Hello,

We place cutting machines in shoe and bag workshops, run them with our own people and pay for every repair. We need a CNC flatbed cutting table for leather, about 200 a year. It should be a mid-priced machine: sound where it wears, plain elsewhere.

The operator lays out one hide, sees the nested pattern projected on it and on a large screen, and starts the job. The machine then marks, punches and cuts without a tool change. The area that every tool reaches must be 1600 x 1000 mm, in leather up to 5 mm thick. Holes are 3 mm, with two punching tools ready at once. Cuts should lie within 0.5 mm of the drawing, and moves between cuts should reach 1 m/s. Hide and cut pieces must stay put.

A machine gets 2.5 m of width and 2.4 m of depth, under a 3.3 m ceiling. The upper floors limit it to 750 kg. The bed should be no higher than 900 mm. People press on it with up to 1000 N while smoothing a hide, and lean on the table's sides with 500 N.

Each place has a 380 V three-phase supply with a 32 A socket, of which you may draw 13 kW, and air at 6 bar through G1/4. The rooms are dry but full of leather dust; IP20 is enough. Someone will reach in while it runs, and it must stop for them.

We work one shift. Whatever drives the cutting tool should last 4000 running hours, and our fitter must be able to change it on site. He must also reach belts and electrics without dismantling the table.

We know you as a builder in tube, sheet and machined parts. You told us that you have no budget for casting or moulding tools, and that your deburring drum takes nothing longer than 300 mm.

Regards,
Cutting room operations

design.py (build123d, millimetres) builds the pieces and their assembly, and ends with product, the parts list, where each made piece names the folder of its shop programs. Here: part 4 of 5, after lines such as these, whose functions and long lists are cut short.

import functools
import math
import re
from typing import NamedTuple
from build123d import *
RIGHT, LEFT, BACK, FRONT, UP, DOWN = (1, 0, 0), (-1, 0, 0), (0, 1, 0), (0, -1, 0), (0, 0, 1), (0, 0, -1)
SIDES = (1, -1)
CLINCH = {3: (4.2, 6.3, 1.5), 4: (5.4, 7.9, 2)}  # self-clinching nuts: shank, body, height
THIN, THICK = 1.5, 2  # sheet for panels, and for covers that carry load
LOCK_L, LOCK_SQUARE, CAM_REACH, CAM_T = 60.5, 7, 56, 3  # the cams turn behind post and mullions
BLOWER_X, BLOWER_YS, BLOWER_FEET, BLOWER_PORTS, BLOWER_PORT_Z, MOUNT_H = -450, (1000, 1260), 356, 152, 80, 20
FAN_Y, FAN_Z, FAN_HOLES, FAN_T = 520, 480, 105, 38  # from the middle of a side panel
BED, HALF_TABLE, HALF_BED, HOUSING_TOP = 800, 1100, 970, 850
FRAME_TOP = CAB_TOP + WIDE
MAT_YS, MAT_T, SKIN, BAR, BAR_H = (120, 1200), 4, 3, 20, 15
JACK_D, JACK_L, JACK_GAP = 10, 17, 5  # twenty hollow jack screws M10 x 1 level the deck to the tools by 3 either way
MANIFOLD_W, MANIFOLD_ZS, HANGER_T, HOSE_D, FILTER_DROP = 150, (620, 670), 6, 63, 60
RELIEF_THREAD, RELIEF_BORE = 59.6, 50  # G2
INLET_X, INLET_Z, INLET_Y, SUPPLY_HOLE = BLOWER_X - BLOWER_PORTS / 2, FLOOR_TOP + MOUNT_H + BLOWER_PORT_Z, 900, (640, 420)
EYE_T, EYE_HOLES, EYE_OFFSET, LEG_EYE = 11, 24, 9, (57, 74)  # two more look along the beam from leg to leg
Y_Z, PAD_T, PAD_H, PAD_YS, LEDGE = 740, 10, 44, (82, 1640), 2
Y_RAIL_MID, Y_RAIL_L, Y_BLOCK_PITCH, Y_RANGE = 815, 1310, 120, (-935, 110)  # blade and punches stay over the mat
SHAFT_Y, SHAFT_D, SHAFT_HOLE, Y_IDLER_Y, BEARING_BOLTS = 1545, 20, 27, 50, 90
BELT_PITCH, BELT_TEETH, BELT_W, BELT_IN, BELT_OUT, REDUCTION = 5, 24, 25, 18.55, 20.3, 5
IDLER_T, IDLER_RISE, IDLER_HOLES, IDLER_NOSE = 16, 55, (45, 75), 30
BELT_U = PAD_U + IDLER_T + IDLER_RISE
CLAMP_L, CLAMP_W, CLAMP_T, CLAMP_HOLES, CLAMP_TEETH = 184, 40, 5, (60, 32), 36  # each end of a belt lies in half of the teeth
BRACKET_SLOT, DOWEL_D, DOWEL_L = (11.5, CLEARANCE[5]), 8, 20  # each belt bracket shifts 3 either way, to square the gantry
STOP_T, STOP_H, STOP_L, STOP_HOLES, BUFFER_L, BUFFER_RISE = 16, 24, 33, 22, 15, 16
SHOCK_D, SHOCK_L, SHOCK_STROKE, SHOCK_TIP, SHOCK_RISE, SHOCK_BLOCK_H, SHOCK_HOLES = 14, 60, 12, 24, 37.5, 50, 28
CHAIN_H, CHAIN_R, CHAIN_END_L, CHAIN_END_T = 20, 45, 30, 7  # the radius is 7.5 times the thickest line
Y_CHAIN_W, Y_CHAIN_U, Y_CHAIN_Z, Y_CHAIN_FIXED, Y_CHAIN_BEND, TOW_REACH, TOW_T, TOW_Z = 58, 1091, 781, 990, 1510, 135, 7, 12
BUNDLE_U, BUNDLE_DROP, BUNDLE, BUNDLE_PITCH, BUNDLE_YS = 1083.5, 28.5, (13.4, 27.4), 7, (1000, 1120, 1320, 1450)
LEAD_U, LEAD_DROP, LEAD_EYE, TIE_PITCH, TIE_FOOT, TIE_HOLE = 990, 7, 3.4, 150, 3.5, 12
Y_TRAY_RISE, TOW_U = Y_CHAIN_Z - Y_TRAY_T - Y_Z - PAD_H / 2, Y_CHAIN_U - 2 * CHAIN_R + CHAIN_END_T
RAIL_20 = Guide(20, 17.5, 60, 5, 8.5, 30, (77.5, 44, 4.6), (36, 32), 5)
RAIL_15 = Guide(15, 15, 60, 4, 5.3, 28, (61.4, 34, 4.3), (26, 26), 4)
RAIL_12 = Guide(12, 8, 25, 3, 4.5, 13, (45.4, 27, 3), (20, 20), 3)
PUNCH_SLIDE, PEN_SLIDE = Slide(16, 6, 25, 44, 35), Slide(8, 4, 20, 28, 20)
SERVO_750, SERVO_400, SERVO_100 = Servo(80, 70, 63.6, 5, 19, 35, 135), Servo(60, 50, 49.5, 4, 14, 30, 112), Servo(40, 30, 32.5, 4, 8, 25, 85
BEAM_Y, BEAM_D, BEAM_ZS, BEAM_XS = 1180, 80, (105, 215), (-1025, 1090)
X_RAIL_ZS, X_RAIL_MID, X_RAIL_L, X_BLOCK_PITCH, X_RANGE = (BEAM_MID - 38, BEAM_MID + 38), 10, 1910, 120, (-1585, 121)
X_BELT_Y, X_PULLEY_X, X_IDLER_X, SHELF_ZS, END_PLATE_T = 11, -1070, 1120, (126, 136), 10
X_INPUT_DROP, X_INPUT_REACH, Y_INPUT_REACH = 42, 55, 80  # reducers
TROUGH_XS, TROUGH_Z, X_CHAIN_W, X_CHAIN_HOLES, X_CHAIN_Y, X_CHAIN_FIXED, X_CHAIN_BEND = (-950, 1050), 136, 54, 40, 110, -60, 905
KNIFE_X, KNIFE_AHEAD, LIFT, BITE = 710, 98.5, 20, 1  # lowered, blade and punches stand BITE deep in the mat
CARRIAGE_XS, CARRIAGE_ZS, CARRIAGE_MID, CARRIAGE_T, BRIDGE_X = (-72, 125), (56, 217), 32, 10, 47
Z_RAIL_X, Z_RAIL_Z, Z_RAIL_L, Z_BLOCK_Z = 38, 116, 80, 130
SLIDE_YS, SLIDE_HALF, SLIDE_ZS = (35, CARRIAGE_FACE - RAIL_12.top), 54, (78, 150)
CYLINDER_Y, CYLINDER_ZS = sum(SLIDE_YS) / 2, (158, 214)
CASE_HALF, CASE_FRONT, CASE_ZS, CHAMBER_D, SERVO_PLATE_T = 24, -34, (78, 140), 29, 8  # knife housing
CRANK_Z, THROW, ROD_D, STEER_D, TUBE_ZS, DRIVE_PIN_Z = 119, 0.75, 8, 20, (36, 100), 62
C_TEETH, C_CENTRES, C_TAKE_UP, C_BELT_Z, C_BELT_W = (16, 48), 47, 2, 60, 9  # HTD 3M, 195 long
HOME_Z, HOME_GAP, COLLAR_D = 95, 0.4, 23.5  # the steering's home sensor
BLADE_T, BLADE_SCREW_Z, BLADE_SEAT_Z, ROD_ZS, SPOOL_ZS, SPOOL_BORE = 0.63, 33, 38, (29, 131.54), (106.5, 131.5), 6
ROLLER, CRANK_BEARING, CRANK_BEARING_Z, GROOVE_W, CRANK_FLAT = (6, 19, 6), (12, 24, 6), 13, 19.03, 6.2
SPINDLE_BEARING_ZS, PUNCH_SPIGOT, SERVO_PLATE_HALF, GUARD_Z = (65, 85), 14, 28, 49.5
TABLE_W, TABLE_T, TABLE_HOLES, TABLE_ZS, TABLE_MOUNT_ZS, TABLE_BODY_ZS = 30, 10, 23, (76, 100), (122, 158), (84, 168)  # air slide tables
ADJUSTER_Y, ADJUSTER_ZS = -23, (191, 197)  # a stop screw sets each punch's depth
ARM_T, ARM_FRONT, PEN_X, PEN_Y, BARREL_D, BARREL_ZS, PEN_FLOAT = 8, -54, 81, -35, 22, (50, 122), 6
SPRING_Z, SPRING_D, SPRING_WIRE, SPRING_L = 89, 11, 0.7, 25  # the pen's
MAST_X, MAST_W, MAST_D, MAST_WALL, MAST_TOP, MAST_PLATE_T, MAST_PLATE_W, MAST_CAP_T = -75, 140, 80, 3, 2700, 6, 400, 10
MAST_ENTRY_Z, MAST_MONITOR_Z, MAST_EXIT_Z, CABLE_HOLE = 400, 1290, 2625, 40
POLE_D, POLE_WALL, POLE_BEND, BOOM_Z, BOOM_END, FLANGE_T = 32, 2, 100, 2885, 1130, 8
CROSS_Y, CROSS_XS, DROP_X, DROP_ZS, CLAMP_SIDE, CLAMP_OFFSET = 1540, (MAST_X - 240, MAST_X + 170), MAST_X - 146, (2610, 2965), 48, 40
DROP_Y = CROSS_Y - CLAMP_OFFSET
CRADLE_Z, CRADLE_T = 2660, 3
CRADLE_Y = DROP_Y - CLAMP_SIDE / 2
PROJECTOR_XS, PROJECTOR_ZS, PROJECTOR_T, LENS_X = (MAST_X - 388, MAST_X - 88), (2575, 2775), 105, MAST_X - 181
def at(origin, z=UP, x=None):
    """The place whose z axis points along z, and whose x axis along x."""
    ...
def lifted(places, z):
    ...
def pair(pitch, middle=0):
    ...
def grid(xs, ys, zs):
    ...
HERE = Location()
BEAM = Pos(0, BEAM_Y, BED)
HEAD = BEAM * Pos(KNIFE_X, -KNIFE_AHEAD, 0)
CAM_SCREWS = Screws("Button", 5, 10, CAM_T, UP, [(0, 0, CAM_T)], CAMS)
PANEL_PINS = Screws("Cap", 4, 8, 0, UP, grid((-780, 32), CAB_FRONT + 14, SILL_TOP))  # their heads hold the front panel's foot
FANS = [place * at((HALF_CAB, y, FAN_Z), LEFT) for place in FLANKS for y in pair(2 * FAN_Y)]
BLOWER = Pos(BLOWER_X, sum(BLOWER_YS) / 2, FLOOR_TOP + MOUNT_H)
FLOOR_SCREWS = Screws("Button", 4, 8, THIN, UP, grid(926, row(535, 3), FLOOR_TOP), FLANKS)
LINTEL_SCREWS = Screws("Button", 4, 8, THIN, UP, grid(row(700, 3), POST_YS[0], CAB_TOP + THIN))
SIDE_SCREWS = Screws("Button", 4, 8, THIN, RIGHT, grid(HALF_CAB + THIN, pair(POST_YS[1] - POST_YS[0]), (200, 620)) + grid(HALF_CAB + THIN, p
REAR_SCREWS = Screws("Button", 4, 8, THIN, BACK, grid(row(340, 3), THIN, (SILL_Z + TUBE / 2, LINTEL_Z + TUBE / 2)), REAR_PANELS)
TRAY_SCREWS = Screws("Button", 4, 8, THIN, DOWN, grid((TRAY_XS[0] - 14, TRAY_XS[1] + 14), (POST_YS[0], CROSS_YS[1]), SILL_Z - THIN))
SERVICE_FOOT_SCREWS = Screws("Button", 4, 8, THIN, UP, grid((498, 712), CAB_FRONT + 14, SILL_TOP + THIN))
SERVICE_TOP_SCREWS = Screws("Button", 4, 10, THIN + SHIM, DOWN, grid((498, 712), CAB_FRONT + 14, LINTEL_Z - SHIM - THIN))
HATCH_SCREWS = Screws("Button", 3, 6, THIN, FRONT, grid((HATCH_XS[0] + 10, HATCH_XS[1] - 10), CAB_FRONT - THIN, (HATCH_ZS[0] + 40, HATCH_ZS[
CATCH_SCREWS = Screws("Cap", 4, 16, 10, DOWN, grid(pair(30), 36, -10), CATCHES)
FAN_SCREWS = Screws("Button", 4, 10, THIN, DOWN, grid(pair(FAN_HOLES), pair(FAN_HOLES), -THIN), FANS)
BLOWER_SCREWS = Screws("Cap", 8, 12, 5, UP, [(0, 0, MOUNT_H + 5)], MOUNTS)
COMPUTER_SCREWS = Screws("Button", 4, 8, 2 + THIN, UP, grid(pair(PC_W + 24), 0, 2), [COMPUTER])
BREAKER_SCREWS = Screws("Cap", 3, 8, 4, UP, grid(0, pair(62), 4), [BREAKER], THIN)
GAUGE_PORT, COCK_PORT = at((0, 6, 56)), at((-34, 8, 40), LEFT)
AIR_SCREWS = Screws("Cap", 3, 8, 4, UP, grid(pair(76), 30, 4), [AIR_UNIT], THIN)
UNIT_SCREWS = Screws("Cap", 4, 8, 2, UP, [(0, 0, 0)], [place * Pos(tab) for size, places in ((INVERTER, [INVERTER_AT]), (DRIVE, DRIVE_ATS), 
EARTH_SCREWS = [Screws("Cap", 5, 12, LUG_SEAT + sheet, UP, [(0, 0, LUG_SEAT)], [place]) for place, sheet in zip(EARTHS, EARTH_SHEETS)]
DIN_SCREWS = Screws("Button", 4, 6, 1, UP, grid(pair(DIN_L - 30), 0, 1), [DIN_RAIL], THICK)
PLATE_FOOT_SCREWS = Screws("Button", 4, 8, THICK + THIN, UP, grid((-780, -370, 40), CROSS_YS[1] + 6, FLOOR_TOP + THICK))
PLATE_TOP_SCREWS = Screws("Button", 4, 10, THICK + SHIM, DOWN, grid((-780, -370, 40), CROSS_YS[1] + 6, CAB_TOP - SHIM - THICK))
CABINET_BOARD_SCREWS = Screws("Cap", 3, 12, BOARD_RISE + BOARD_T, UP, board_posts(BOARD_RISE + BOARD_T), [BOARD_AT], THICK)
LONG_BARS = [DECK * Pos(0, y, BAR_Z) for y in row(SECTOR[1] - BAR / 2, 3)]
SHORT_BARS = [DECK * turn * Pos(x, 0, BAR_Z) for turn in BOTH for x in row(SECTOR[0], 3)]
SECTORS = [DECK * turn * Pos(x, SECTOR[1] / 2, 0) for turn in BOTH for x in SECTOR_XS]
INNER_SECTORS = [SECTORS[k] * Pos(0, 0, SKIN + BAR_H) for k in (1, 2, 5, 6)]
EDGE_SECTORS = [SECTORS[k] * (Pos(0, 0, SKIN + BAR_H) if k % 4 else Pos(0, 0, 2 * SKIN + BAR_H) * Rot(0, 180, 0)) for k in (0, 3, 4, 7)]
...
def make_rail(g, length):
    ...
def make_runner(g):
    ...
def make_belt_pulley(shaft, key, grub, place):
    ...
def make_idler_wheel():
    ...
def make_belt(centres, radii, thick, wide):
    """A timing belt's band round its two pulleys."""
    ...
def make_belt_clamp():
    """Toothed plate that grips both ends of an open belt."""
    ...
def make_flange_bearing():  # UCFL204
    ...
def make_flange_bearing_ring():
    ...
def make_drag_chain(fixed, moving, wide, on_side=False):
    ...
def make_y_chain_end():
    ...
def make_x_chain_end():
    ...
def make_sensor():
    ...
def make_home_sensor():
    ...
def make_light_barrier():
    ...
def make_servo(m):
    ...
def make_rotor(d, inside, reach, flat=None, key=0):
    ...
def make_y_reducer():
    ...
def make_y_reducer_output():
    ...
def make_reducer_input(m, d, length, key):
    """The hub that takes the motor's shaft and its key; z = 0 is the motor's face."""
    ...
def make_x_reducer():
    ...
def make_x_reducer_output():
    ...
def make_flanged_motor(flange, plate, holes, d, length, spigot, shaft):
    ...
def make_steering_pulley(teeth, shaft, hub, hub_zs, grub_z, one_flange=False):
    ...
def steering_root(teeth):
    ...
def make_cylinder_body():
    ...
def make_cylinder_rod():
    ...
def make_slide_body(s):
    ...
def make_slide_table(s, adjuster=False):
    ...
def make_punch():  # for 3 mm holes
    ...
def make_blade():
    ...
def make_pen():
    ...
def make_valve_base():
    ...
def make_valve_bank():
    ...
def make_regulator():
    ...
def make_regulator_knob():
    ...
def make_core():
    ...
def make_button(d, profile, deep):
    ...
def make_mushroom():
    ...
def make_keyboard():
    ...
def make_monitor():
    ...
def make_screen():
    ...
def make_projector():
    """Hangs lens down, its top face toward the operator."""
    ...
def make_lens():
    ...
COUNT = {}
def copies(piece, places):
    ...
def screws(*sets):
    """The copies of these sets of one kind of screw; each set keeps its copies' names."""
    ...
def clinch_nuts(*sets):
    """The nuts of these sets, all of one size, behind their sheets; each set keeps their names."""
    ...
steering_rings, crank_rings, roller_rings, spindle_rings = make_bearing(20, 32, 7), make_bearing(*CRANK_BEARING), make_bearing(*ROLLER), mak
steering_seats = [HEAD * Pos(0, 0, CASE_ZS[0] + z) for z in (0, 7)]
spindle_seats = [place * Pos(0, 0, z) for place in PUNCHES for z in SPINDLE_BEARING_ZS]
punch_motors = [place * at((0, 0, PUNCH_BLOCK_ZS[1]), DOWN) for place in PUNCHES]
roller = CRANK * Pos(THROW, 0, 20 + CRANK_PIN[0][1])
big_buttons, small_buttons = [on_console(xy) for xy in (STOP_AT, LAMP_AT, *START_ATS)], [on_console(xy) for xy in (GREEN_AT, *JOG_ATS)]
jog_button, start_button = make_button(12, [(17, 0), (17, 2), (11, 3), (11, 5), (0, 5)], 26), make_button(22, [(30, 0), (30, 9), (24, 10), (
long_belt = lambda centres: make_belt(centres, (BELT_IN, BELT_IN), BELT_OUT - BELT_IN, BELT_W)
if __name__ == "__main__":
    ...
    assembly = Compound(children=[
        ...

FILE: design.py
        *copies(make_long_bar(), LONG_BARS),  # Long bar
        *copies(make_short_bar(), SHORT_BARS),  # Short bar
        *copies(make_jack(), lifted(DECK_SCREWS.seats, -JACK_L)),  # Jack screw
        *copies(make_core(), [place * Pos(-5 * (k % 4 == 3) + 5 * (k % 4 == 0), -5, SKIN) for k, place in enumerate(SECTORS)]),  # Honeycomb core
        *copies(make_sector_plate(), INNER_SECTORS),  # Sector plate
        *copies(make_edge_sector_plate(), EDGE_SECTORS),  # Edge sector plate
        Pos(0, 0, BED - MAT_T) * make_mat(),  # Mat-1
        HERE * make_apron(),  # Apron-1
        *copies(make_joint_strap(), STRAPS),  # Joint strap
        HERE * make_rear_deck(),  # Rear deck-1
        *copies(make_ring(4.5, 10, BED - FRAME_TOP - THICK), [Pos(x, y, FRAME_TOP) for x, y, _ in REAR_DECK_POINTS]),  # Deck spacer
        HERE * make_inner_cover(),  # Inner cover-1
        HERE * make_left_inner_cover(),  # Left inner cover-1
        HERE * make_gate_strip(),  # Gate strip-1
        *copies(make_outer_cover(), OUTER_COVERS),  # Outer cover
        *copies(make_light_barrier(), FRONT_EYES + LEG_EYES),  # Light barrier
        *copies(make_stud(3, 16), EYE_STUDS),  # Barrier stud
        *copies(make_nut(3, 5.5, 2.4), lifted(EYE_STUDS, THICK + EYE_T)),  # Barrier nut
        HERE * make_console_tray(),  # Console tray-1
        HERE * make_console_top(),  # Console top-1
        KEYS * make_keyboard(),  # Keyboard-1
        *copies(make_ring(4.5, 10, KEY_RISE), [seat * Pos(0, 0, -THICK - KEY_RISE) for seat in KEYBOARD_SCREWS.seats]),  # Keyboard spacer
        *copies(make_button(22, [(30, 0), (30, 18), (0, 18)], 52), [big_buttons[0], *REAR_STOPS]),  # Emergency stop
        *copies(make_mushroom(), [big_buttons[0], *REAR_STOPS]),  # Mushroom
        big_buttons[1] * start_button,  # Reset button-1
        *copies(start_button, big_buttons[2:]),  # Start button
        small_buttons[0] * jog_button,  # Origin button-1
        *copies(jog_button, small_buttons[1:]),  # Jog button
        *copies(make_nut(22, 27, 5), lifted(big_buttons + REAR_STOPS, -THICK - 5)),  # Large button nut
        *copies(make_nut(12, 15, 3), lifted(small_buttons, -THICK - 3)),  # Small button nut
        *copies(make_rail(RAIL_20, Y_RAIL_L), Y_RAILS),  # Y rail

        *copies(make_runner(RAIL_20), Y_BLOCKS),  # Y runner
        *copies(make_shock_block(), Y_STOPS),  # Shock block
        *copies(make_shock_absorber(), SHOCKS),  # Shock absorber
        *copies(make_shock_plunger(), SHOCKS),  # Shock plunger
        *copies(make_nut(SHOCK_D, 21, 7), lifted(SHOCK_SEATS, -STOP_T - 7)),  # Shock nut
        *copies(make_stop_block(), X_STOPS),  # Stop block
        *copies(make_buffer(), [place * at((0, 0, BUFFER_RISE), RIGHT) for place in X_STOPS]),  # Buffer
        *copies(make_sensor(), Y_SENSORS + X_SENSORS),  # Proximity sensor
        *copies(make_sensor_flag(), FLAGS),  # Sensor flag
        Y_REDUCER * make_cross_shaft(),  # Cross shaft-1
        *copies(make_key(), [Y_REDUCER * Pos(u, 0, SHAFT_D / 2 - KEY_DEEP) for u in KEY_US]),  # Key
        *copies(make_flange_bearing(), Y_BEARINGS),  # Flange bearing
        *copies(make_flange_bearing_ring(), Y_BEARINGS),  # Flange bearing ring
        Y_REDUCER * make_y_reducer(),  # Y reducer-1
        Y_REDUCER * make_y_reducer_output(),  # Y reducer output-1
        Y_MOTOR * make_reducer_input(SERVO_750, 30, Y_INPUT_REACH - 16.2, 6),  # Y reducer input-1
        Y_MOTOR * make_servo(SERVO_750),  # Y motor-1
        Y_MOTOR * make_rotor(SERVO_750.shaft, SERVO_750.length - 24, SERVO_750.reach, key=6),  # Y rotor-1
        *copies(make_belt_pulley(SHAFT_D, 6, PULLEY_GRUBS[0], Y_PULLEYS[0]), Y_PULLEYS),  # Y pulley
        *copies(make_idler_plate(), [*Y_IDLERS, X_IDLER]),  # Idler plate
        *copies(make_idler_stud(), STUDS),  # Idler stud
        *copies(make_ring(10.5, 28, 4), lifted(STUDS, -IDLER_T - 4)),  # Stud washer
        *copies(make_nut(10, 16, 8.4), lifted(STUDS, -IDLER_T - 12.4)),  # Stud nut
        *copies(make_ring(12, 17, 32), lifted(STUDS, IDLER_RISE - 16)),  # Idler sleeve
        *copies(make_idler_wheel(), lifted(STUDS, IDLER_RISE)),  # Idler wheel
        *copies(make_ring(6.4, 18, 1.6), lifted(STUDS, IDLER_RISE + 16)),  # Idler washer
        *copies(long_belt(SHAFT_Y - Y_IDLER_Y), [at((s * BELT_U, Y_IDLER_Y, Y_Z), RIGHT) for s in SIDES]),  # Y belt
        *copies(make_belt_clamp(), [*Y_CLAMPS, X_CLAMP]),  # Belt clamp
        HERE * make_chain_tray(),  # Chain tray-1
        *copies(make_cable_tie(BUNDLE, BUNDLE_DROP), BUNDLE_TIES),  # Cable tie
        *copies(make_cable_tie((LEAD_EYE, LEAD_EYE), LEAD_DROP), Y_LEAD_CLIPS + X_LEAD_CLIPS),  # Cable clip
        *copies(make_ring(3.2, 6, Y_TRAY_RISE), lifted(Y_TRAY_SCREWS.seats, -Y_TRAY_SCREWS.grip)),  # Tray spacer
        Y_CHAIN * make_drag_chain(Y_CHAIN_FIXED - Y_CHAIN_BEND, BEAM_Y + BEAM_D / 2 + TOW_REACH - Y_CHAIN_BEND, Y_CHAIN_W, on_side=True),  # Y drag chain-1
        LEGS[1] * make_y_chain_end(),  # Y chain end-1
        BEAM * make_beam(),  # Beam-1
        *copies(make_beam_leg(), LEGS),  # Beam leg
        *copies(make_saddle(), LEGS),  # Saddle
        *copies(make_pin(DOWEL_D, DOWEL_L), LEG_DOWELS + BEAM_DOWELS),  # Dowel
        *copies(make_belt_bracket(), LEGS),  # Belt bracket
        LEGS[1] * make_tow_block(),  # Tow block-1
        *copies(make_rail(RAIL_15, X_RAIL_L), X_RAILS),  # X rail
        *copies(make_runner(RAIL_15), X_BLOCKS),  # X runner
        BEAM * make_end_plate(),  # End plate-1
        BEAM * make_motor_shelf(),  # Motor shelf-1
        X_REDUCER * make_x_reducer(),  # X reducer-1
        X_REDUCER * make_x_reducer_output(),  # X reducer output-1
        X_MOTOR * make_reducer_input(SERVO_400, 24, X_INPUT_REACH + 5, 5),  # X reducer input-1
        X_MOTOR * make_servo(SERVO_400),  # X motor-1
        X_MOTOR * make_rotor(SERVO_400.shaft, SERVO_400.length - 24, SERVO_400.reach, key=5),  # X rotor-1
        X_PULLEY * make_belt_pulley(SERVO_400.shaft, 5, PULLEY_GRUBS[1], X_PULLEY),  # X pulley-1
        X_PULLEY * long_belt(X_IDLER_X - X_PULLEY_X),  # X belt-1
        BEAM * make_trough(),  # Trough-1
        X_CHAIN * make_drag_chain(X_CHAIN_FIXED - X_CHAIN_BEND, KNIFE_X + BRIDGE_X - CHAIN_END_L / 2 - X_CHAIN_BEND, X_CHAIN_W),  # X drag chain-1
        HEAD * make_x_chain_end(),  # X chain end-1
        BEAM * make_beam_hood(),  # Beam hood-1
        BEAM * make_motor_box(),  # Motor box-1
        BEAM * make_end_box(),  # End box-1
        HEAD * make_carriage_plate(),  # Carriage plate-1
        HEAD * make_belt_spacer(),  # Belt spacer-1
        HEAD * make_cable_bridge(),  # Cable bridge-1
        *copies(make_rail(RAIL_12, Z_RAIL_L), Z_RAILS),  # Z rail
        *copies(make_runner(RAIL_12), Z_BLOCKS),  # Z runner
        HEAD * make_cylinder_body(),  # Knife cylinder-1
        HEAD * Pos(0, CYLINDER_Y, SLIDE_ZS[1]) * make_cylinder_rod(),  # Knife cylinder rod-1
        HEAD * Pos(0, CYLINDER_Y, SLIDE_ZS[1]) * make_nut(6, 10, 3),  # Depth lock nut-1
        HEAD * make_knife_slide(),  # Knife slide-1
        HEAD * make_knife_housing(),  # Knife housing-1
        HEAD * make_knife_lid(),  # Knife lid-1
        HEAD * make_servo_plate(),  # Servo plate-1
        HEAD * make_belt_guard(),  # Belt guard-1
        *copies(steering_rings[0], steering_seats),  # Steering bearing inner
        *copies(steering_rings[1], steering_seats),  # Steering bearing outer
        HEAD * make_steering_tube(),  # Steering tube-1
        HEAD * HOME_SENSOR * make_home_sensor(),  # Home sensor-1
        HEAD * at((0, CASE_FRONT, HOME_Z), FRONT) * make_nut(4, 5.5, 2),  # Home sensor nut-1
        *copies(make_ring(ROD_D, 12, 12), [HEAD * Pos(0, 0, z) for z in (BLADE_SEAT_Z, TUBE_ZS[1] - 12)]),  # Rod bush
        HEAD * make_steering_spacer(),  # Steering spacer-1
        HEAD * make_steering_pulley(C_TEETH[1], STEER_D, 32, (C_BELT_Z - 14, C_BELT_Z - 6), C_BELT_Z - 10),  # Steering pulley-1
        HEAD * Pos(-C_CENTRES, 0, 0) * make_steering_pulley(C_TEETH[0], SERVO_100.shaft, 16, (C_BELT_Z + 6, C_BELT_Z + 12.5), C_BELT_Z + 9.5, one_flange=True),  # C pulley-1
        HEAD * Pos(-C_CENTRES, 0, C_BELT_Z) * make_belt(C_CENTRES, [steering_root(n) / 2 for n in C_TEETH], 1.2, C_BELT_W),  # C belt-1
        C_MOTOR * make_servo(SERVO_100),  # C motor-1
        C_MOTOR * make_rotor(SERVO_100.shaft, SERVO_100.length - 24, SERVO_100.reach, BACK),  # C rotor-1
        *copies(make_nut(4, 7, 3.2), lifted(C_MOTOR_SCREWS.seats, -C_MOTOR_SCREWS.grip - 3.2)),  # Servo nut
        HEAD * make_presser_foot(),  # Presser foot-1
        HEAD * make_foot_guide(),  # Foot guide-1
        *copies(make_foot_rod(), FOOT_RODS),  # Foot rod
        *copies(make_foot_spring(), FOOT_RODS),  # Foot spring
        HEAD * make_knife_rod(),  # Knife rod-1
        HEAD * at((-9, 0, DRIVE_PIN_Z), RIGHT) * make_pin(3, 18),  # Drive pin-1
        HEAD * make_blade(),  # Blade-1
        HEAD * make_spool(),  # Spool-1
        HEAD * Pos(0, 0, ROD_ZS[1]) * make_ring(3.2, 9, 0.8),  # Spool washer-1
        CRANK * make_flanged_motor(42, 4, 33, 36, 56, CRANK_BEARING[1], 5),  # Knife motor-1
        CRANK * make_rotor(5, 45, 11.5, LEFT),  # Knife rotor-1
        CRANK * make_crank(),  # Crank-1
        CRANK * make_crank_sleeve(),  # Crank sleeve-1
        CRANK * Pos(0, 0, CRANK_BEARING_Z) * crank_rings[0],  # Crank bearing inner-1
        CRANK * Pos(0, 0, CRANK_BEARING_Z) * crank_rings[1],  # Crank bearing outer-1
        roller * roller_rings[0],  # Crank roller inner-1
        roller * roller_rings[1],  # Crank roller outer-1
        *copies(make_slide_body(PUNCH_SLIDE), TABLES[:2]),  # Air slide
        *copies(make_slide_table(PUNCH_SLIDE, adjuster=True), TABLES[:2]),  # Air slide table
        *copies(make_nut(4, 7, 2), [place * Pos(0, ADJUSTER_Y, ADJUSTER_ZS[1]) for place in TABLES[:2]]),  # Punch depth nut
        TABLES[2] * make_slide_body(PEN_SLIDE),  # Pen slide-1
        TABLES[2] * make_slide_table(PEN_SLIDE),  # Pen slide table-1
        *copies(make_punch_block(), PUNCHES),  # Punch block
        *copies(spindle_rings[0], spindle_seats),  # Spindle bearing inner
        *copies(spindle_rings[1], spindle_seats),  # Spindle bearing outer
        *copies(make_ring(14, 15.94, 15), lifted(PUNCHES, SPINDLE_BEARING_ZS[0] + 5)),  # Bearing sleeve
        *copies(make_punch_spindle(), PUNCHES),  # Punch spindle
        *copies(make_punch_coupling(), PUNCHES),  # Punch coupling
        *copies(make_punch(), PUNCHES),  # Punch
        *copies(make_flanged_motor(TABLE_W, 3, TABLE_HOLES, 24, 52, PUNCH_SPIGOT, 4), punch_motors),  # Punch motor
        *copies(make_rotor(4, 41, 15, BACK), punch_motors),  # Punch rotor
        HEAD * make_pen_arm(),  # Pen arm-1
        PEN * make_pen_clamp(),  # Pen clamp-1
        PEN * make_pen_barrel(),  # Pen barrel-1
        PEN * make_pen_cap(),  # Pen cap-1
        PEN * Pos(0, 0, SPRING_Z) * make_pen_spring(),  # Pen spring-1
        PEN * make_pen(),  # Pen-1
        VALVE_BLOCK * make_valve_base(),  # Valve base-1
        VALVE_BLOCK * make_valve_bank(),  # Valve bank-1
        REGULATOR * make_regulator(),  # Regulator-1
        REGULATOR * at((14, -26, 0), FRONT) * make_regulator_knob(),  # Regulator knob-1
        HEAD * make_head_cover(),  # Head cover-1
        MAST * make_mast(),  # Mast-1
        *copies(make_grommet(CABLE_HOLE, 34, MAST_WALL), MAST_GROMMETS),  # Mast grommet
        MAST * make_mast_plate(),  # Mast plate-1
        MAST * make_mast_cap(),  # Mast cap-1
        VESA_AT * make_monitor_plate(),  # Monitor plate-1
        MONITOR_AT * make_monitor(),  # Monitor-1
        MONITOR_AT * make_screen(),  # Screen-1
        MAST * make_boom_flange(),  # Boom flange-1
        MAST * make_boom(),  # Boom-1
        at((MAST_X, BOOM_END, BOOM_Z), FRONT) * make_boom_cap(),  # Boom cap-1
        *copies(make_rod_clamp(), POLE_CLAMPS),  # Rod clamp
        at((CROSS_XS[0], CROSS_Y, CROSS_Z), RIGHT) * make_cross_rod(),  # Cross rod-1
        Pos(DROP_X, DROP_Y, DROP_ZS[0]) * make_drop_rod(),  # Drop rod-1
        *copies(make_rod_cap(), POLE_CAPS),  # Rod cap
        CRADLE * make_cradle_block(),  # Cradle block-1
        CRADLE * make_cradle(),  # Cradle-1
        CRADLE * make_projector(),  # Projector-1
        at((LENS_X, CRADLE_Y - CRADLE_T - PROJECTOR_T / 2, PROJECTOR_ZS[0]), DOWN) * make_lens(),  # Projector lens-1
        *clinch_nuts(HATCH_SCREWS, BREAKER_SCREWS, AIR_SCREWS, CABINET_BOARD_SCREWS, X_CHAIN_SCREWS),  # Clinch nut M3
        *clinch_nuts(UNIT_SCREWS, DIN_SCREWS, *SKIRT_SCREWS, STRAP_SCREWS, HOOD_SCREWS, *CONSOLE_SCREWS, OUTRIGGER_SCREWS),  # Clinch nut M4
        *screws(HATCH_SCREWS, Y_CHAIN_SCREWS, Y_TIE_SCREWS),  # Button screw M3x6
        *screws(*FLAG_SCREWS, X_CHAIN_SCREWS, X_CHAIN_END_SCREWS, LID_SCREWS, GUARD_SCREWS, X_TIE_SCREWS),  # Button screw M3x8
        *screws(DIN_SCREWS, STRAP_SCREWS, END_BOX_SCREWS),  # Button screw M4x6
        *screws(FLOOR_SCREWS, LINTEL_SCREWS, SIDE_SCREWS, REAR_SCREWS, TRAY_SCREWS, SERVICE_FOOT_SCREWS, COMPUTER_SCREWS, PLATE_FOOT_SCREWS, *SKIRT_SCREWS, OUTER_SCREWS, TROUGH_SCREWS, HOOD_SCREWS, MOTOR_BOX_SCREWS, COVER_SCREWS, BRIDGE_SCREWS, *CONSOLE_SCREWS),  # Button screw M4x8
        *screws(FAN_SCREWS, *INNER_SCREWS, Y_CLAMP_SCREWS, SERVICE_TOP_SCREWS, PLATE_TOP_SCREWS),  # Button screw M4x10
        *screws(OUTRIGGER_SCREWS),  # Button screw M4x30
        *screws(REAR_DECK_SCREWS),  # Button screw M4x35
        *screws(CONSOLE_TRAY_SCREWS, CAM_SCREWS),  # Button screw M5x10
        *screws(BRACKET_SCREWS, CRADLE_SCREWS),  # Button screw M5x12
        *screws(IDLER_END_SCREWS),  # Button screw M6x12
        *screws(BLADE_SCREW),  # Cap screw M2.5x4
        *screws(BREAKER_SCREWS, AIR_SCREWS, SPOOL_SCREW, PUNCH_MOTOR_SCREWS),  # Cap screw M3x8
        *screws(Z_RAIL_SCREWS, Z_BLOCK_SCREWS, KNIFE_MOTOR_SCREWS, REGULATOR_SCREWS),  # Cap screw M3x10
        *screws(CABINET_BOARD_SCREWS, HEAD_BOARD_SCREWS),  # Cap screw M3x12
        *screws(Y_SENSOR_SCREWS, X_SENSOR_SCREWS, EYE_SCREWS, PEN_TABLE_SCREWS),  # Cap screw M3x20
        *screws(Y_TRAY_SCREWS),  # Cap screw M3x25
        *screws(PEN_CLAMP_SCREWS, TABLE_SCREWS),  # Cap screw M3x35
        *screws(PUNCH_BLOCK_SCREWS),  # Cap screw M3x40
        *screws(UNIT_SCREWS, APRON_SCREWS, PANEL_PINS),  # Cap screw M4x8
        *screws(X_BLOCK_SCREWS, PROJECTOR_SCREWS),  # Cap screw M4x10
        *screws(VALVE_SCREWS, SERVO_PLATE_SCREWS, VALVE_BLOCK_SCREWS),  # Cap screw M4x12
        *screws(CATCH_SCREWS, TOW_SCREWS, X_RAIL_SCREWS, X_REDUCER_SCREWS, X_MOTOR_SCREWS, CASE_SCREWS, ARM_SCREWS, X_CLAMP_SCREWS, C_MOTOR_SCREWS),  # Cap screw M4x16
        *screws(X_STOP_SCREWS),  # Cap screw M4x20

        *screws(DECK_SCREWS, GUIDE_SCREWS),  # Cap screw M4x25
        *screws(Y_CHAIN_END_SCREWS),  # Cap screw M4x30
        *screws(CYLINDER_SCREWS),  # Cap screw M4x45
        *screws(KEYBOARD_SCREWS),  # Cap screw M4x80
        *screws(*EARTH_SCREWS, Y_BLOCK_SCREWS, SHELF_SCREWS),  # Cap screw M5x12
        *screws(Y_RAIL_SCREWS, Y_MOTOR_SCREWS),  # Cap screw M5x16
        *screws(SPACER_SCREWS, END_PLATE_SCREWS),  # Cap screw M5x20
        *screws(Y_IDLER_SCREWS, X_IDLER_SCREWS, MONITOR_SCREWS, BOOM_SCREWS),  # Cap screw M6x16
        *screws(REDUCER_SCREWS, SADDLE_SCREWS, BEAM_SCREWS),  # Cap screw M6x20
        *screws(Y_STOP_SCREWS),  # Cap screw M6x50
        *screws(BLOWER_SCREWS),  # Cap screw M8x12
        *screws(MAST_SCREWS),  # Cap screw M8x16
        *screws(BEARING_SCREWS),  # Cap screw M10x20
        *screws(DRAW_SCREWS),  # Hex screw M6x35
        *screws(COUPLING_GRUBS),  # Set screw M3x3
        *screws(C_GRUBS),  # Set screw M3x4
        *screws(PEN_GRUB),  # Set screw M3x5
        *screws(SLEEVE_GRUBS, CRANK_GRUB),  # Set screw M3x6
        *screws(Y_INPUT_GRUB, X_INPUT_GRUB),  # Set screw M4x4
        *screws(PUNCH_GRUBS),  # Set screw M4x6
        *screws(DEPTH_SCREWS),  # Set screw M4x16
        *screws(BEARING_GRUBS, Y_OUTPUT_GRUB, *PULLEY_GRUBS),  # Set screw M5x6
        *screws(*POLE_GRUBS, CRADLE_GRUBS),  # Set screw M8x8
    ])

    # ======== Pieces ========
    STEEL, SHEET, ALLOY, STAINLESS = "mild steel S235", "steel DC01", "aluminium 6061-T6", "stainless steel 304"
    PALE, DARK, BLACK = "#d9d9dc paint", "#3c3d40 plastic", "black plastic"

    def made(material, finish, *names, **more):
        return {name: {"folder": name.lower().replace(" ", "_"), "material": material, "finish": finish, **more} for name in names}

    def bought(what, material, finish, grams=0, *tapped, **more):
        return {"bought": what, "material": material, "finish": finish, **({"grams": grams} if grams else {}), **({"threads": list(tapped)} if tapped else {}), **more}

    def unit(what, **parts):
        """The parts of one bought unit, each with its material, finish, grams and threads."""
        return {name.replace("_", " "): bought(what, *part) for name, part in parts.items()}

    def bearing(name, size):
        return {f"{name} {ring}": bought(f"sealed ball bearing {size}", "bearing steel 100Cr6", "steel") for ring in ("inner", "outer")}

    def guide(axis, g, length, screws, place, grams):
        return unit(f"profile rail guide size {g.width}, {length} long, with sealed runner blocks", **{f"{axis}_rail": ("hardened shaft steel", "steel", grams[0]), f"{axis}_runner": ("bearing steel 100Cr6", "steel", grams[1], *threads(screws, place, 55, g.thread + 1.5))})

    def motor(name, what, grams):
        return unit(what, **{f"{name}_motor": (ALLOY, "#2a2a2c paint", grams), f"{name}_rotor": ("steel C45", "steel")})

    stud = lambda d, start, end, pitch=None: thread(True, d, (0, 0, start), (0, 0, end), pitch)
    nut = lambda d, start, end, pitch=None: thread(False, d, (0, 0, start), (0, 0, end), pitch)
    port = lambda place, d, deep, pitch: thread(False, d, place.position, (place * Pos(0, 0, -deep)).position, pitch)
    button = lambda what, finish, grams, d: bought(what, "PC", finish, grams, stud(d, 0, -14, 1))
    cased = lambda what, grams, finish="#55585c plastic": bought(what, "ABS", finish, grams)
    table_threads = lambda s: [thread(False, 3, (x, y, z), (x, y + 9, z)) for x, y, z in grid(pair(TABLE_HOLES), -s.rise, TABLE_ZS)]
    STANDARDS = {"Cap": "ISO4762", "Button": "ISO7380", "Hex": "ISO4017", "Set": "ISO4026"}
    pieces = {
        **made(STEEL, PALE, "Post", "Outrigger", "Front sill", "Front lintel", "Rear rail", "Side sill", "Plate bearer", "Blower bearer", "Mullion", "Door header", "Side beam", "Left side beam", "Rail pad", "Left rail pad", "Front tube", "Plate tube", "Cross tube",
               "Reducer tube", "Reducer seat", "Mast seat", "Console arm", "Manifold", "Manifold hanger", "Manifold spigot", "Foot plate", "Mast", "Mast plate", "Mast cap", "Monitor plate"),
        **made(SHEET, PALE, "Floor", "Lintel cover", "Cable tray", "Side panel", "Rear panel", "Front panel", "Door", "Service panel", "Hatch", "Breaker recess", "Apron", "Joint strap", "Rear deck", "Inner cover", "Left inner cover", "Outer cover", "Console tray",
               "Console top", "End box", "Cradle"),
        **made("aluminium 5052-H32", PALE, "Beam hood"),
        **made(SHEET, "#6d6e72 paint", "Air recess", "Motor box"),
        **made(SHEET, "#ddd6c6 paint", "Head cover"),
        **made("galvanised steel DX51D", "zinc steel", "Electrical plate", "Chain tray", "Trough", "Cable bridge", "Sensor flag"),
        **made("aluminium 5052-H32", "aluminium", "Deck skin", "Sector plate", "Edge sector plate", "Knife lid", "Belt guard"),
        **made("aluminium 6063-T6", "aluminium", "Edge bar", "Long bar", "Short bar", "Beam", "Belt bracket"),
        **made(ALLOY, "aluminium", "Stop block", "Shock block", "Idler plate", "Beam leg", "Saddle", "Tow block", "End plate", "Motor shelf", "Carriage plate", "Belt spacer", "Knife slide", "Knife housing", "Servo plate", "Steering spacer", "Punch block", "Pen arm",
               "Pen clamp", "Rod clamp", "Cradle block", "Rod cap", "Boom cap"),
        **made(STAINLESS, "stainless steel", "Boom", "Boom flange", "Cross rod", "Drop rod", "Presser foot"),
        **made("steel C45", "steel", "Cross shaft", "Idler stud", "Steering tube", "Punch spindle", "Punch coupling", "Crank", "Crank sleeve"),
        **made("hardened shaft steel", "steel", "Knife rod"),
        **made("bearing steel 100Cr6", "steel", "Spool"),
        **made("acetal (POM)", "white plastic", "Pen barrel", "Pen cap", "Foot guide"),
        **made("spring steel", "steel", "Pen spring", "Foot spring"),
        **made("felt", "#38393c felt", "Mat"),
        **made("foam", "black rubber", "Valve gasket"),
        **made("FR4", "white plastic", "Valve board"),
        **{name: {"bought": f"{STANDARDS[name.split()[0]]} {name.split()[2]}"} for name in COUNT},
        "Foot nut": {"bought": "ISO4032 M16"},
        "Stud nut": {"bought": "ISO4032 M10"},
        "Earth nut": {"bought": "ISO4032 M5"},
        "Depth lock nut": {"bought": "ISO4035 M6"},
        "Punch depth nut": {"bought": "ISO4035 M4"},
        "Servo nut": {"bought": "ISO4032 M4"},
        "Barrier nut": {"bought": "ISO4032 M3"},
        "Shock nut": {"bought": "ISO4035 M14x1.5"},
        "Barrier stud": {"bought": "STUD M3x16", "material": STEEL, "finish": PALE},
        "Earth stud": {"bought": "STUD M5x12", "material": STEEL, "finish": PALE},
        "Dowel": {"bought": f"ISO2338 {DOWEL_D}x{DOWEL_L}"},
        **{f"Clinch nut M{d}": {"bought": f"CLINCH M{d}"} for d in CLINCH},
        "Earth lock washer": bought("serrated lock washer DIN 6798 A M5", "spring steel", "zinc steel"),
        "Earth lug": bought("ring cable lug M5, 6 mm2, for the protective earth", "copper", "zinc steel"),
        "Cable gland": bought("cable gland M25 x 1.5, cable 9 to 17 mm, nylon, IP68", "PA6", BLACK, 21, stud(25, 0, -9, 1.5)),
        "Gland nut": bought("locknut M25 x 1.5, nylon", "PA6", BLACK, 3, nut(25, 0, 6, 1.5)),
        "Grommet": bought("rubber grommet for a 14 mm hole, 14 x 10, 1.5 mm panel", "rubber", "black rubber", flexible=True),
        "Mast grommet": bought("rubber grommet for a 40 mm hole, 40 x 34, 3 mm panel", "rubber", "black rubber", flexible=True),
        "Edge strip": bought("edge protection strip for 2 mm sheet, 840 long", "rubber", "black rubber", flexible=True),
        "Gate strip": bought("edge protection strip for 4 mm sheet, 100 long", "rubber", "black rubber", flexible=True),
        "Cable tie": bought("cable tie 4.8 on a screw-on stand-off mount, nylon", "PA6", BLACK),
        "Cable clip": bought("screw-on cable clip for a 3 mm cable, nylon", "PA6", "white plastic"),
        "Tube plug": bought("end plug for square tube 60 x 4", "LDPE", BLACK),
        "Bearing sleeve": bought("spacer sleeve 14 x 16 x 15", STEEL, "steel"),
        "Drive pin": {"bought": "ISO2338 3x18"},
        **bearing("Steering bearing", "6804-2RS, 20 x 32 x 7"), **bearing("Crank bearing", "6901-2Z, 12 x 24 x 6"), **bearing("Crank roller", "626-2Z, 6 x 19 x 6"), **bearing("Spindle bearing", "688-2RS, 8 x 16 x 5"),
        "Stud washer": bought("heavy washer DIN 6340 M10", STEEL, "zinc steel"),
        "Idler washer": bought("large washer ISO 7093 M6", STEEL, "zinc steel"),
        "Spool washer": bought("hardened and ground thrust washer 3.2 x 9 x 0.8", "bearing steel 100Cr6", "steel"),
        "Door washer": bought("nylon washer 8.4 x 16 x 2", "PA6", "white plastic"),
        "Board spacer": bought("nylon spacer sleeve 3.2 x 6 x 6", "PA6", "white plastic"),
        "Deck spacer": bought("spacer sleeve 4.5 x 10 x 28", ALLOY, "aluminium"),
        "Tray spacer": bought("spacer sleeve 3.2 x 6 x 16", STEEL, "zinc steel"),
        "Panel shim": bought("pack of shim washers 4.5 x 12, made up to the gap", STEEL, "zinc steel"),
        "Jack screw": bought("hollow levelling screw M10 x 1 x 17, with a through hexagon socket 5", STEEL, "zinc steel", 0, stud(JACK_D, 0, JACK_L, 1)),
        "Foot rod": bought("ground shoulder screw 6 x 75, M4", "stainless steel 420", "stainless steel", 0, stud(4, 0, -4.5)),
        "Keyboard spacer": bought("spacer sleeve 4.5 x 10 x 70", ALLOY, "aluminium"),
        "Rod bush": bought("sintered bronze bush 8 x 12 x 12", "sintered bronze", "bronze"),
        "Key": bought("parallel key DIN 6885 A 6 x 6 x 25", "steel C45", "steel"),
        "Pivot screw": bought("shoulder screw ISO 7379, 8 x 6, M6", "alloy steel 42CrMo4", "blackened steel", 0, stud(6, 0, -9)),
        "Levelling foot": bought("levelling foot 50, M16", STEEL, BLACK, 0, stud(16, 80, 18)),
        "Buffer": bought("rubber buffer 15 x 15, M4", "rubber", "black rubber", 0, stud(4, 0, -10)),
        "Rubber mount": bought("rubber mount 40 x 20, M8 stud and nut", "rubber", "black rubber", 60, stud(8, 0, -14), nut(8, MOUNT_H, MOUNT_H - 10)),
        **unit("snap-in flush pull 54 x 80 with a keyed quarter-turn cam lock", Flush_pull=("ABS", DARK), Lock_plug=("zinc", "chrome", 0, nut(5, LOCK_L + CAM_T, LOCK_L + CAM_T - 12))),
        "Lock cam": bought("flat cam for a quarter-turn lock, square 7, reach 56", STEEL, "zinc steel"),
        **unit("hydraulic shock absorber M14 x 1.5, stroke 12, 20 J, with return spring", Shock_absorber=(STEEL, "blackened steel", 55, stud(SHOCK_D, SHOCK_TIP - SHOCK_STROKE - 5, SHOCK_TIP - SHOCK_STROKE - 5 - SHOCK_L, 1.5)), Shock_plunger=("hardened shaft steel", "steel")),
        "Magnetic catch": bought("door catch with a ferrite magnet, 2 kg", "ferrite magnet between mild steel poles", BLACK, 30),
        "Hose clip": bought("worm-drive hose clip 60-80", STAINLESS, "stainless steel"),
        "Suction hose": bought("suction hose 63, wire-reinforced", "TPU", "#77797c plastic"),
        "Vacuum filter": bought("in-line vacuum filter 63, steel, with a G2 port on its clean side", SHEET, "black paint", 2400, nut(HOSE_D, 20, 0, 1.5), port(RELIEF_PORT, RELIEF_THREAD, 20, 2.309)),
        "Silencer": bought("exhaust silencer 63, steel, with outlet elbow", SHEET, "black paint", 2200, nut(HOSE_D, -25, 0, 1.5)),
        "Relief valve": bought("vacuum relief valve G2, set to 300 mbar", ALLOY, "aluminium", 0, stud(RELIEF_THREAD, 0, -18, 2.309)),
        "Zone valve": bought("vacuum valve DN 36, worked by compressed air through its solenoid pilot, 24 V 2.5 W", ALLOY, "aluminium", 480),
        "Honeycomb core": bought("vented aluminium honeycomb core, 15 thick, cut to size", "aluminium 3003-H14", "aluminium", 290),
        "Blower": bought("side-channel blower 380 V 7.5 kW, with thermal switch", "aluminium A356", "#8b8f94 paint", 72000, thread(True, HOSE_D, *grid(BLOWER_PORTS / 2, [INLET_Y - BLOWER.position.Y + y for y in (0, 30)], BLOWER_PORT_Z), 1.5)),
        "Fan": bought("fan 120 x 38, 24 V 12 W", "PBT-GF30", BLACK, 290, *threads(FAN_SCREWS, FANS[0], 100, FAN_T)),
        "Main breaker": cased("main breaker, three-pole, 400 V 25 A", 190, BLACK),
        "Mains plug": cased("mains plug IEC 60309, 400 V 32 A, 3P+N+E", 300, "red plastic"),
        "Mains filter": cased("mains filter 400 V 32 A", 900, "zinc steel"),
        "Inverter": cased("frequency inverter 380 V 7.5 kW, with safe torque off, finned heat sink and built-in fan", 4200),
        "Servo drive": cased("AC servo drive 230 V, to 750 W, with safe torque off", 1400),
        "Motion controller": cased("four-axis motion controller 24 V, Ethernet", 800),
        "Power supply": cased("power supply 230 V to 24 V 10 A, 240 W", 950, "aluminium"),
        "Tool supply": cased("power supply 230 V to 24 V 20 A, 480 W", 1500, "aluminium"),
        "Circuit breakers": cased("miniature circuit breakers, 3 x 20 A, 16 A and 3 x 10 A", 800, "white plastic"),
        "Contactor": cased("contactor 25 A, coil 24 V", 370),
        "Safety relay": cased("safety relay 24 V, six two-channel inputs, instant and delayed outputs", 300, "yellow plastic"),
        "Terminal row": cased("terminal blocks, 24 ways, with earth terminals and a fuse terminal for each 24 V branch", 600),
        "DIN rail": bought("top-hat rail EN 60715 35 x 7.5", SHEET, "zinc steel"),
        "Computer": bought("industrial computer 230 V 250 W, two video outputs", SHEET, "black paint", 8000),
        "Keyboard": bought("panel keyboard, USB", "ABS", "#e4e1da plastic", 900, *threads(KEYBOARD_SCREWS, KEYS, 200)),
        "Projector": bought("projector 230 V 300 W", "ABS", BLACK, 4200, *threads(PROJECTOR_SCREWS, CRADLE, 300)),
        "Projector lens": bought("projector 230 V 300 W", "glass", "#b8bcc2 paint", 300),
        **unit("monitor 52 inch, 230 V 150 W, VESA 400 x 200", Monitor=("ABS", BLACK, 15000, *threads(MONITOR_SCREWS, MONITOR_AT, 300)), Screen=("glass", "#0b0b0c plastic", 4000)),
        "Emergency stop": button("emergency stop button 22, two break contacts, 24 V", BLACK, 50, 22),
        "Mushroom": bought("emergency stop button 22, two break contacts, 24 V", "PC", "#c0202c plastic", 15),
        "Reset button": button("lit push button 22, amber, 24 V", "#c98a3a plastic", 30, 22),
        "Start button": button("push button 22, 24 V", DARK, 30, 22),
        "Origin button": button("push button 12, green, 24 V", "#2c7a5c plastic", 6, 12),
        "Jog button": button("push button 12, 24 V", DARK, 6, 12),
        "Large button nut": bought("panel nut M22 x 1", "PA6", BLACK, 0, nut(22, 0, 5, 1)),
        "Small button nut": bought("panel nut M12 x 1", "PA6", BLACK, 0, nut(12, 0, 3, 1)),
        "Proximity sensor": bought("inductive proximity sensor 24 V, range 4 mm", "PBT-GF30", "#d9772b plastic", 12),
        "Home sensor": bought("inductive proximity sensor M4 x 0.5, 24 V, range 0.8 mm", STAINLESS, "stainless steel", 3, stud(4, 0, 27, 0.5)),
        "Home sensor nut": bought("lock nut M4 x 0.5", STAINLESS, "stainless steel", 0, nut(4, 0, 2, 0.5)),
        "Light barrier": bought("through-beam safety light barrier 24 V, sender or receiver", "ABS", BLACK, 12),
        "Air unit": bought("air filter regulator G1/4, 10 bar, with pressure switch 24 V", ALLOY, "#a9acb0 paint", 480, port(GAUGE_PORT, 9.73, 11, 0.907), port(COCK_PORT, 13.16, 13, 1.337)),
        "Air gauge": bought("dial gauge 42 for compressed air to 10 bar, G1/8", "ABS", BLACK, 45, stud(9.73, 0, -8, 0.907)),
        "Air cock": bought("angle ball valve G1/4", "brass CW617N", "#2f8a55 paint", 150, stud(13.16, 0, -10, 1.337)),
        **unit("valve island, four 5/2 solenoid valves 24 V 2.5 W with spring return and exhaust throttles", Valve_base=(ALLOY, "aluminium", 150), Valve_bank=("PBT-GF30", BLACK, 260)),
        **unit("miniature pressure regulator M5, with check valve", Regulator=(ALLOY, "#8e9094 paint", 50), Regulator_knob=("ABS", "#7a5638 plastic", 6)),
        **guide("Y", RAIL_20, Y_RAIL_L, Y_BLOCK_SCREWS, Y_BLOCKS[0], (2900, 300)),
        **guide("X", RAIL_15, X_RAIL_L, X_BLOCK_SCREWS, X_BLOCKS[0], (2770, 180)),
        **guide("Z", RAIL_12, Z_RAIL_L, Z_BLOCK_SCREWS, Z_BLOCKS[0], (52, 54)),
        **unit("flange bearing unit UCFL204", Flange_bearing=("cast iron", "#2f5d8a paint", 400), Flange_bearing_ring=("bearing steel 100Cr6", "steel", 85, thread(False, 5, (16, 0, 29), (10, 0, 29)))),
        **unit("right-angle reducer 5:1, hollow shaft 20, input flange 80", Y_reducer=(ALLOY, "aluminium", 1900, *threads(Y_MOTOR_SCREWS, Y_REDUCER, 120, 14)), Y_reducer_output=("steel C45", "steel", 0, thread(False, 5, (41, 16, 0), (41, 10, 0))),
               Y_reducer_input=("steel C45", "steel", 0, thread(False, 4, (15, 0, 20), (9.5, 0, 20)))),
        **unit("right-angle reducer 5:1, shaft 14, input flange 60", X_reducer=(ALLOY, "aluminium", 1100, *threads(X_REDUCER_SCREWS, X_REDUCER, 120), *threads(X_MOTOR_SCREWS, X_REDUCER, 120)), X_reducer_output=("steel C45", "steel"),
               X_reducer_input=("steel C45", "steel", 0, thread(False, 4, (12, 0, 20), (7, 0, 20)))),
        **motor("Y", "AC servo motor 230 V 750 W, 2.4 N m, 3000 rpm, with keyed shaft and 17-bit encoder", 2550),
        **motor("X", "AC servo motor 230 V 400 W, 1.27 N m, 3000 rpm, with keyed shaft and 17-bit encoder", 1180),
        **motor("C", "AC servo motor 230 V 100 W, 0.32 N m, 3000 rpm, with 17-bit encoder", 440),
        **motor("Knife", "brushless motor 24 V 100 W, 18000 rpm, with built-in driver", 235),
        **motor("Punch", "brushless motor 24 V 20 W, 3000 rpm, with built-in driver", 105),
        "Y pulley": bought("timing pulley HTD 5M, 24 teeth, 25 wide, bore 20 with keyway", ALLOY, "aluminium", 0, thread(False, 5, (0, 16, -20), (0, 10, -20))),
        "X pulley": bought("timing pulley HTD 5M, 24 teeth, 25 wide, bore 14 with keyway", ALLOY, "aluminium", 0, thread(False, 5, (0, 16, -20), (0, 7, -20))),
        **unit("toothed idler HTD 5M, 24 teeth, 25 wide, on two sealed ball bearings, bore 12", Idler_wheel=(ALLOY, "aluminium", 95), Idler_sleeve=("bearing steel 100Cr6", "steel", 28)),
        "Steering pulley": bought("timing pulley HTD 3M, 48 teeth, 9 wide, bore 20", ALLOY, "aluminium", 0, thread(False, 3, (0, -16, C_BELT_Z - 10), (0, -10, C_BELT_Z - 10))),
        "C pulley": bought("timing pulley HTD 3M, 16 teeth, 9 wide, one flange, bore 8", ALLOY, "aluminium", 0, thread(False, 3, (0, -8, C_BELT_Z + 9.5), (0, -4, C_BELT_Z + 9.5))),
        "Y belt": bought("timing belt HTD 5M, 25 wide, polyurethane with steel cords, 3110 long", "TPU", "#e6e4de plastic", flexible=True),
        "X belt": bought("timing belt HTD 5M, 25 wide, polyurethane with steel cords, 4500 long", "TPU", "#e6e4de plastic", flexible=True),
        "C belt": bought("timing belt HTD 195-3M-9", "rubber", "black rubber", flexible=True),
        "Belt clamp": bought("belt clamping plate HTD 5M, 25 wide, 36 teeth", ALLOY, "aluminium", 0, *threads(Y_CLAMP_SCREWS, Y_CLAMPS[0], 70, BELT_OUT - BELT_IN + CLAMP_T)),
        "Y drag chain": bought("drag chain 50 x 14 with dividers, radius 45, with its fixed end, 820 long", "PA6", BLACK),
        "X drag chain": bought("drag chain 46 x 14 with dividers, radius 45, with its fixed end, 1270 long", "PA6", BLACK),
        "Y chain end": bought("moving end bracket for a drag chain 50 x 14", STEEL, "zinc steel", 0, *threads(Y_CHAIN_END_SCREWS, LEGS[1], 1100, CHAIN_END_T)),
        "X chain end": bought("moving end bracket for a drag chain 46 x 14", STEEL, "zinc steel", 0, *threads(X_CHAIN_END_SCREWS, HEAD, 400, CHAIN_END_T)),
        **unit("compact air cylinder, double-acting, bore 20, stroke 20, with reed switch", Knife_cylinder=(ALLOY, "aluminium", 170), Knife_cylinder_rod=(STAINLESS, "steel", 40, stud(6, 6, -10))),
        **unit("guided air cylinder with slide table, double-acting, bore 16, stroke 25, with stroke adjuster and reed switch", Air_slide=(ALLOY, "aluminium", 210),
               Air_slide_table=(ALLOY, "aluminium", 100, *table_threads(PUNCH_SLIDE), thread(False, 4, *grid(0, ADJUSTER_Y, ADJUSTER_ZS)))),
        **unit("guided air cylinder with slide table, double-acting, bore 8, stroke 20, with reed switch", Pen_slide=(ALLOY, "aluminium", 115), Pen_slide_table=(ALLOY, "aluminium", 75, *table_threads(PEN_SLIDE))),
        "Punch": bought("hardened hollow punch for 3 mm holes, shank 6 x 30", "tool steel O1", "steel"),
        "Blade": bought("carbide oscillating blade 0.63 x 6", "tungsten carbide", "steel"),
        "Pen": bought("silver marking pen refill 8, with collar", "PP", "#c7c9cc plastic"),
    }
    for name, tapped in {"Pen cap": stud(16, BARREL_ZS[1] - 2.5, BARREL_ZS[1] - 8, 1.5), "Pen barrel": nut(16, BARREL_ZS[1], BARREL_ZS[1] - 12, 1.5), "Manifold spigot": stud(HOSE_D, -FILTER_DROP, 25 - FILTER_DROP, 1.5)}.items():
        pieces[name]["threads"] = [tapped]

    # ======== Bodies, joins and joints ========
    def pick(text):
        """ "Post 1-2, Floor" names Post-1, Post-2 and Floor-1."""
        items = [re.fullmatch(r"(.+?)(?: (\d+)(?:-(\d+))?)?", item).groups() for item in text.split(", ")]
        return [f"{name}-{k}" for name, first, last in items for k in range(int(first or 1), int(last or first or 1) + 1)]

    def heads(*sets):
        return [name for s in sets for name in s.copies]

    def share(screws, k, of=2):
        """The screws of the k-th of several like places."""
        n = len(screws.copies) // of
        return screws.copies[k * n : (k + 1) * n]

    def clinched(sheet, *sets):
        return [[nut, pick(sheet)[0], "press"] for s in sets for nut in s.nuts]

    def join(kind, first, second):
        return [[a, b, kind] for a in pick(first) for b in pick(second)]

    def paired(kind, first, second):
        return [[a, b, kind] for a, b in zip(pick(first), pick(second), strict=True)]

    def joint(name, kind, on, place, axis, travel=None, **more):
        return {"name": name, "type": kind, "on": on, "moves": name, "at": list(place.position), "axis": list(axis), **({"range": list(travel)} if travel else {}), **more}

    PUNCH_NAMES, LOCK_NAMES = ("inner punch", "outer punch"), ("left lock", "right lock", "door lock")
    SHOCK_NAMES = [f"{side} {end} shock" for side in ("right", "left") for end in ("rear", "front")]
    bodies = {
        "frame": [],
        "door": pick("Door, Flush pull 3, Earth stud 2, Earth lock washer 7, Earth lug 7, Earth nut 4"),
        **{name: pick(f"Lock plug {k + 1}, Lock cam {k + 1}") + share(CAM_SCREWS, k, 3) for k, name in enumerate(LOCK_NAMES)},
        **{name: pick(f"Shock plunger {k + 1}") for k, name in enumerate(SHOCK_NAMES)},
        "y shaft": pick("Cross shaft, Key 1-3, Y pulley 1-2, Flange bearing ring 1-2, Y reducer output") + heads(BEARING_GRUBS, PULLEY_GRUBS[0], Y_OUTPUT_GRUB),
        "y rotor": pick("Y rotor, Y reducer input") + heads(Y_INPUT_GRUB),
        "right idler": pick("Idler wheel 1"),
        "left idler": pick("Idler wheel 2"),
        "beam": pick("Beam, Beam leg 1-2, Saddle 1-2, Dowel 1-6, Belt bracket 1-2, Belt clamp 1-2, Tow block, Y chain end, Y runner 1-4, X rail 1-2, Stop block 1-4, Buffer 1-4, Proximity sensor 4-6, End plate, Motor shelf, X reducer, X motor, X belt, Idler plate 3, "
                     "Idler stud 3, Stud washer 3, Stud nut 3, Idler sleeve 3, Idler washer 3, Trough, X drag chain, Beam hood, Motor box, End box, Sensor flag 1, Earth lock washer 4, Earth lug 4, Light barrier 3-6, Cable clip 7-12")
        + heads(Y_BLOCK_SCREWS, Y_CLAMP_SCREWS, BRACKET_SCREWS, TOW_SCREWS, Y_CHAIN_END_SCREWS, EYE_SCREWS, SADDLE_SCREWS, BEAM_SCREWS, X_RAIL_SCREWS, X_STOP_SCREWS, X_IDLER_SCREWS, X_SENSOR_SCREWS, END_PLATE_SCREWS, SHELF_SCREWS, X_REDUCER_SCREWS, X_MOTOR_SCREWS,
                TROUGH_SCREWS, HOOD_SCREWS, MOTOR_BOX_SCREWS, END_BOX_SCREWS, X_CHAIN_SCREWS, X_TIE_SCREWS, FLAG_SCREWS[0], EARTH_SCREWS[3]) + DRAW_SCREWS.copies[2:] + IDLER_END_SCREWS.copies[2:] + HOOD_SCREWS.nuts + X_CHAIN_SCREWS.nuts,
        "x pulley": pick("X pulley, X reducer output") + heads(PULLEY_GRUBS[1]),
        "x rotor": pick("X rotor, X reducer input") + heads(X_INPUT_GRUB),
        "x idler": pick("Idler wheel 3"),
        "carriage": pick("Carriage plate, X runner 1-4, Belt spacer, Belt clamp 3, Cable bridge, X chain end, Z rail 1-2, Knife cylinder, Air slide 1-2, Pen slide, Pen arm, Valve base, Valve bank, Regulator, Regulator knob, Head cover, Valve board 2, Board spacer 5-8, Sensor flag 2")
        + heads(X_BLOCK_SCREWS, X_CLAMP_SCREWS, SPACER_SCREWS, BRIDGE_SCREWS, X_CHAIN_END_SCREWS, Z_RAIL_SCREWS, CYLINDER_SCREWS, TABLE_SCREWS, PEN_TABLE_SCREWS, ARM_SCREWS, VALVE_BLOCK_SCREWS, REGULATOR_SCREWS, COVER_SCREWS, HEAD_BOARD_SCREWS, FLAG_SCREWS[1]),
        "knife lift": pick("Knife slide, Z runner 1-2, Knife cylinder rod, Depth lock nut, Knife housing, Knife lid, Servo plate, Belt guard, Steering bearing outer 1-2, C motor, Servo nut 1-2, C belt, Knife motor, Crank bearing outer, Crank sleeve, "
                           "Home sensor, Home sensor nut, Foot guide, Foot spring 1-2") + heads(Z_BLOCK_SCREWS, CASE_SCREWS, SERVO_PLATE_SCREWS, C_MOTOR_SCREWS, LID_SCREWS, KNIFE_MOTOR_SCREWS, GUARD_SCREWS, GUIDE_SCREWS),
        "foot": pick("Presser foot, Foot rod 1-2"),
        "steering": pick("Steering tube, Steering bearing inner 1-2, Rod bush 1-2, Steering spacer, Steering pulley") + C_GRUBS.copies[:1],
        "c rotor": pick("C rotor, C pulley") + C_GRUBS.copies[1:],
        "blade": pick("Knife rod, Drive pin, Blade, Spool washer") + heads(SPOOL_SCREW, BLADE_SCREW),
        "spool": pick("Spool"),
        "crank": pick("Knife rotor, Crank, Crank bearing inner, Crank roller inner") + heads(CRANK_GRUB),
        "crank roller": pick("Crank roller outer"),
        **{f"{name} lift": pick(f"Air slide table {k + 1}, Punch depth nut {k + 1}, Punch block {k + 1}, Spindle bearing outer {2 * k + 1}-{2 * k + 2}, Bearing sleeve {k + 1}, Punch motor {k + 1}")
           + share(PUNCH_BLOCK_SCREWS, k) + share(PUNCH_MOTOR_SCREWS, k) + share(SLEEVE_GRUBS, k) + share(DEPTH_SCREWS, k) for k, name in enumerate(PUNCH_NAMES)},
        **{name: pick(f"Punch spindle {k + 1}, Spindle bearing inner {2 * k + 1}-{2 * k + 2}, Punch coupling {k + 1}, Punch {k + 1}, Punch rotor {k + 1}") + share(COUPLING_GRUBS, k) + share(PUNCH_GRUBS, k) for k, name in enumerate(PUNCH_NAMES)},
        "pen lift": pick("Pen slide table, Pen clamp, Pen barrel, Pen cap, Pen spring") + heads(PEN_CLAMP_SCREWS, PEN_GRUB),
        "pen": pick("Pen"),
    }
    # Set screws and the head's screws go in with thread-locker, which is not listed as a join
    joins = [
        *paired("weld", "Foot plate 1-4, Outrigger 1-4", "Post 1-4, Post 1-4"),
        *join("weld", "Front sill, Front lintel", "Post 1, Post 3"), *join("weld", "Rear rail 1-2", "Post 2, Post 4"),
        *join("weld", "Side sill 1, Side beam", "Post 1-2"), *join("weld", "Side sill 2, Left side beam", "Post 3-4"),
        *join("weld", "Plate bearer, Blower bearer 1-2", "Side sill 1-2"), *join("weld", "Mullion 1-2", "Front sill, Front lintel, Door header"),
        *join("weld", "Front tube, Plate tube, Cross tube 1-2, Reducer tube", "Side beam, Left side beam"),
        *paired("weld", "Rail pad, Left rail pad, Manifold hanger 1-2", "Side beam, Left side beam, Side beam, Left side beam"),
        *join("weld", "Manifold hanger 1-2, Manifold spigot", "Manifold"), *join("weld", "Console arm 1-2", "Front tube, Front lintel"),
        *paired("weld", "Mast seat 1-2, Reducer seat", "Rear rail 1-2, Reducer tube"),
        *join("weld", "Breaker recess, Air recess", "Service panel"), *join("weld", "Joint strap 1-2", "Apron"),
        *join("weld", "Mast plate, Mast cap, Monitor plate", "Mast"), *join("weld", "Boom flange", "Boom"),
        *join("glue", "Edge bar 1-2, Long bar 1-3, Short bar 1-6, Honeycomb core 1-8", "Deck skin"),
        *paired("glue", "Sector plate 1-4, Edge sector plate 1-4", "Honeycomb core 2-3, Honeycomb core 6-7, Honeycomb core 1, Honeycomb core 4-5, Honeycomb core 8"),
        *join("glue", "Mat", "Sector plate 1-4, Edge sector plate 1-4"),  # only taped along its edges, so that air passes and it can be changed
        *paired("glue", "Valve gasket 1-8", "Zone valve 1-8"), *paired("glue", "Rod cap 1-4, Boom cap", "Cross rod, Cross rod, Drop rod, Drop rod, Boom"),
        *join("magnet", "Front panel", "Magnetic catch 1-2"), *paired("snap", "Flush pull 1-3", "Front panel, Front panel, Door"),
        *join("snap", "Circuit breakers, Contactor, Safety relay, Terminal row", "DIN rail"),
        *join("clamp", "Hose clip 1-2, Vacuum filter, Blower", "Suction hose"),
        *join("snap", "Grommet 1-4", "Lintel cover"), *join("snap", "Mast grommet 1-3", "Mast"), *join("snap", "Edge strip 1-2", "Electrical plate"), *join("snap", "Gate strip", "Rear deck"),
        *clinched("Service panel", HATCH_SCREWS), *clinched("Breaker recess", BREAKER_SCREWS), *clinched("Air recess", AIR_SCREWS), *clinched("Electrical plate", UNIT_SCREWS, DIN_SCREWS, CABINET_BOARD_SCREWS),

        *clinched("Rear deck", *SKIRT_SCREWS), *clinched("Trough", HOOD_SCREWS, X_CHAIN_SCREWS), *clinched("Console tray", *CONSOLE_SCREWS),
        *[[nut, sheet, "press"] for nut, sheet in zip(STRAP_SCREWS.nuts + OUTRIGGER_SCREWS.nuts, pick("Joint strap 1-2, Outer cover, Outer cover, Outer cover 2, Outer cover 2"))],
        *paired("press", "Earth stud 1-2, Barrier stud 1-4", "Front panel, Door, Inner cover, Inner cover, Left inner cover, Left inner cover"),
        *join("press", "Dowel 1-2", "Beam leg"), *join("press", "Dowel 3-4", "Beam leg 2"), *join("press", "Dowel 5-6", "Beam"),
        *paired("press", "Tube plug 1-4", "Side beam, Left side beam, Side beam, Left side beam"),
        *join("press", "Key 1-3", "Cross shaft"),
        *join("press", "Steering bearing outer 1-2", "Knife housing"), *join("press", "Steering bearing inner 1-2, Rod bush 1-2", "Steering tube"), *join("press", "Crank bearing inner", "Crank"),
        *join("glue", "Crank roller inner", "Crank"),  # with retaining compound, so that it can be warmed off and renewed
        *join("press", "Drive pin", "Knife rod"),
        *paired("press", "Spindle bearing inner 1-4", "Punch spindle 1, Punch spindle 1, Punch spindle 2, Punch spindle 2"),
        *paired("glue", "Spindle bearing outer 1-4", "Punch block 1, Punch block 1, Punch block 2, Punch block 2"),  # medium-strength retaining compound in the bare bore: no force passes the balls, and the warmed block lets them go
    ]
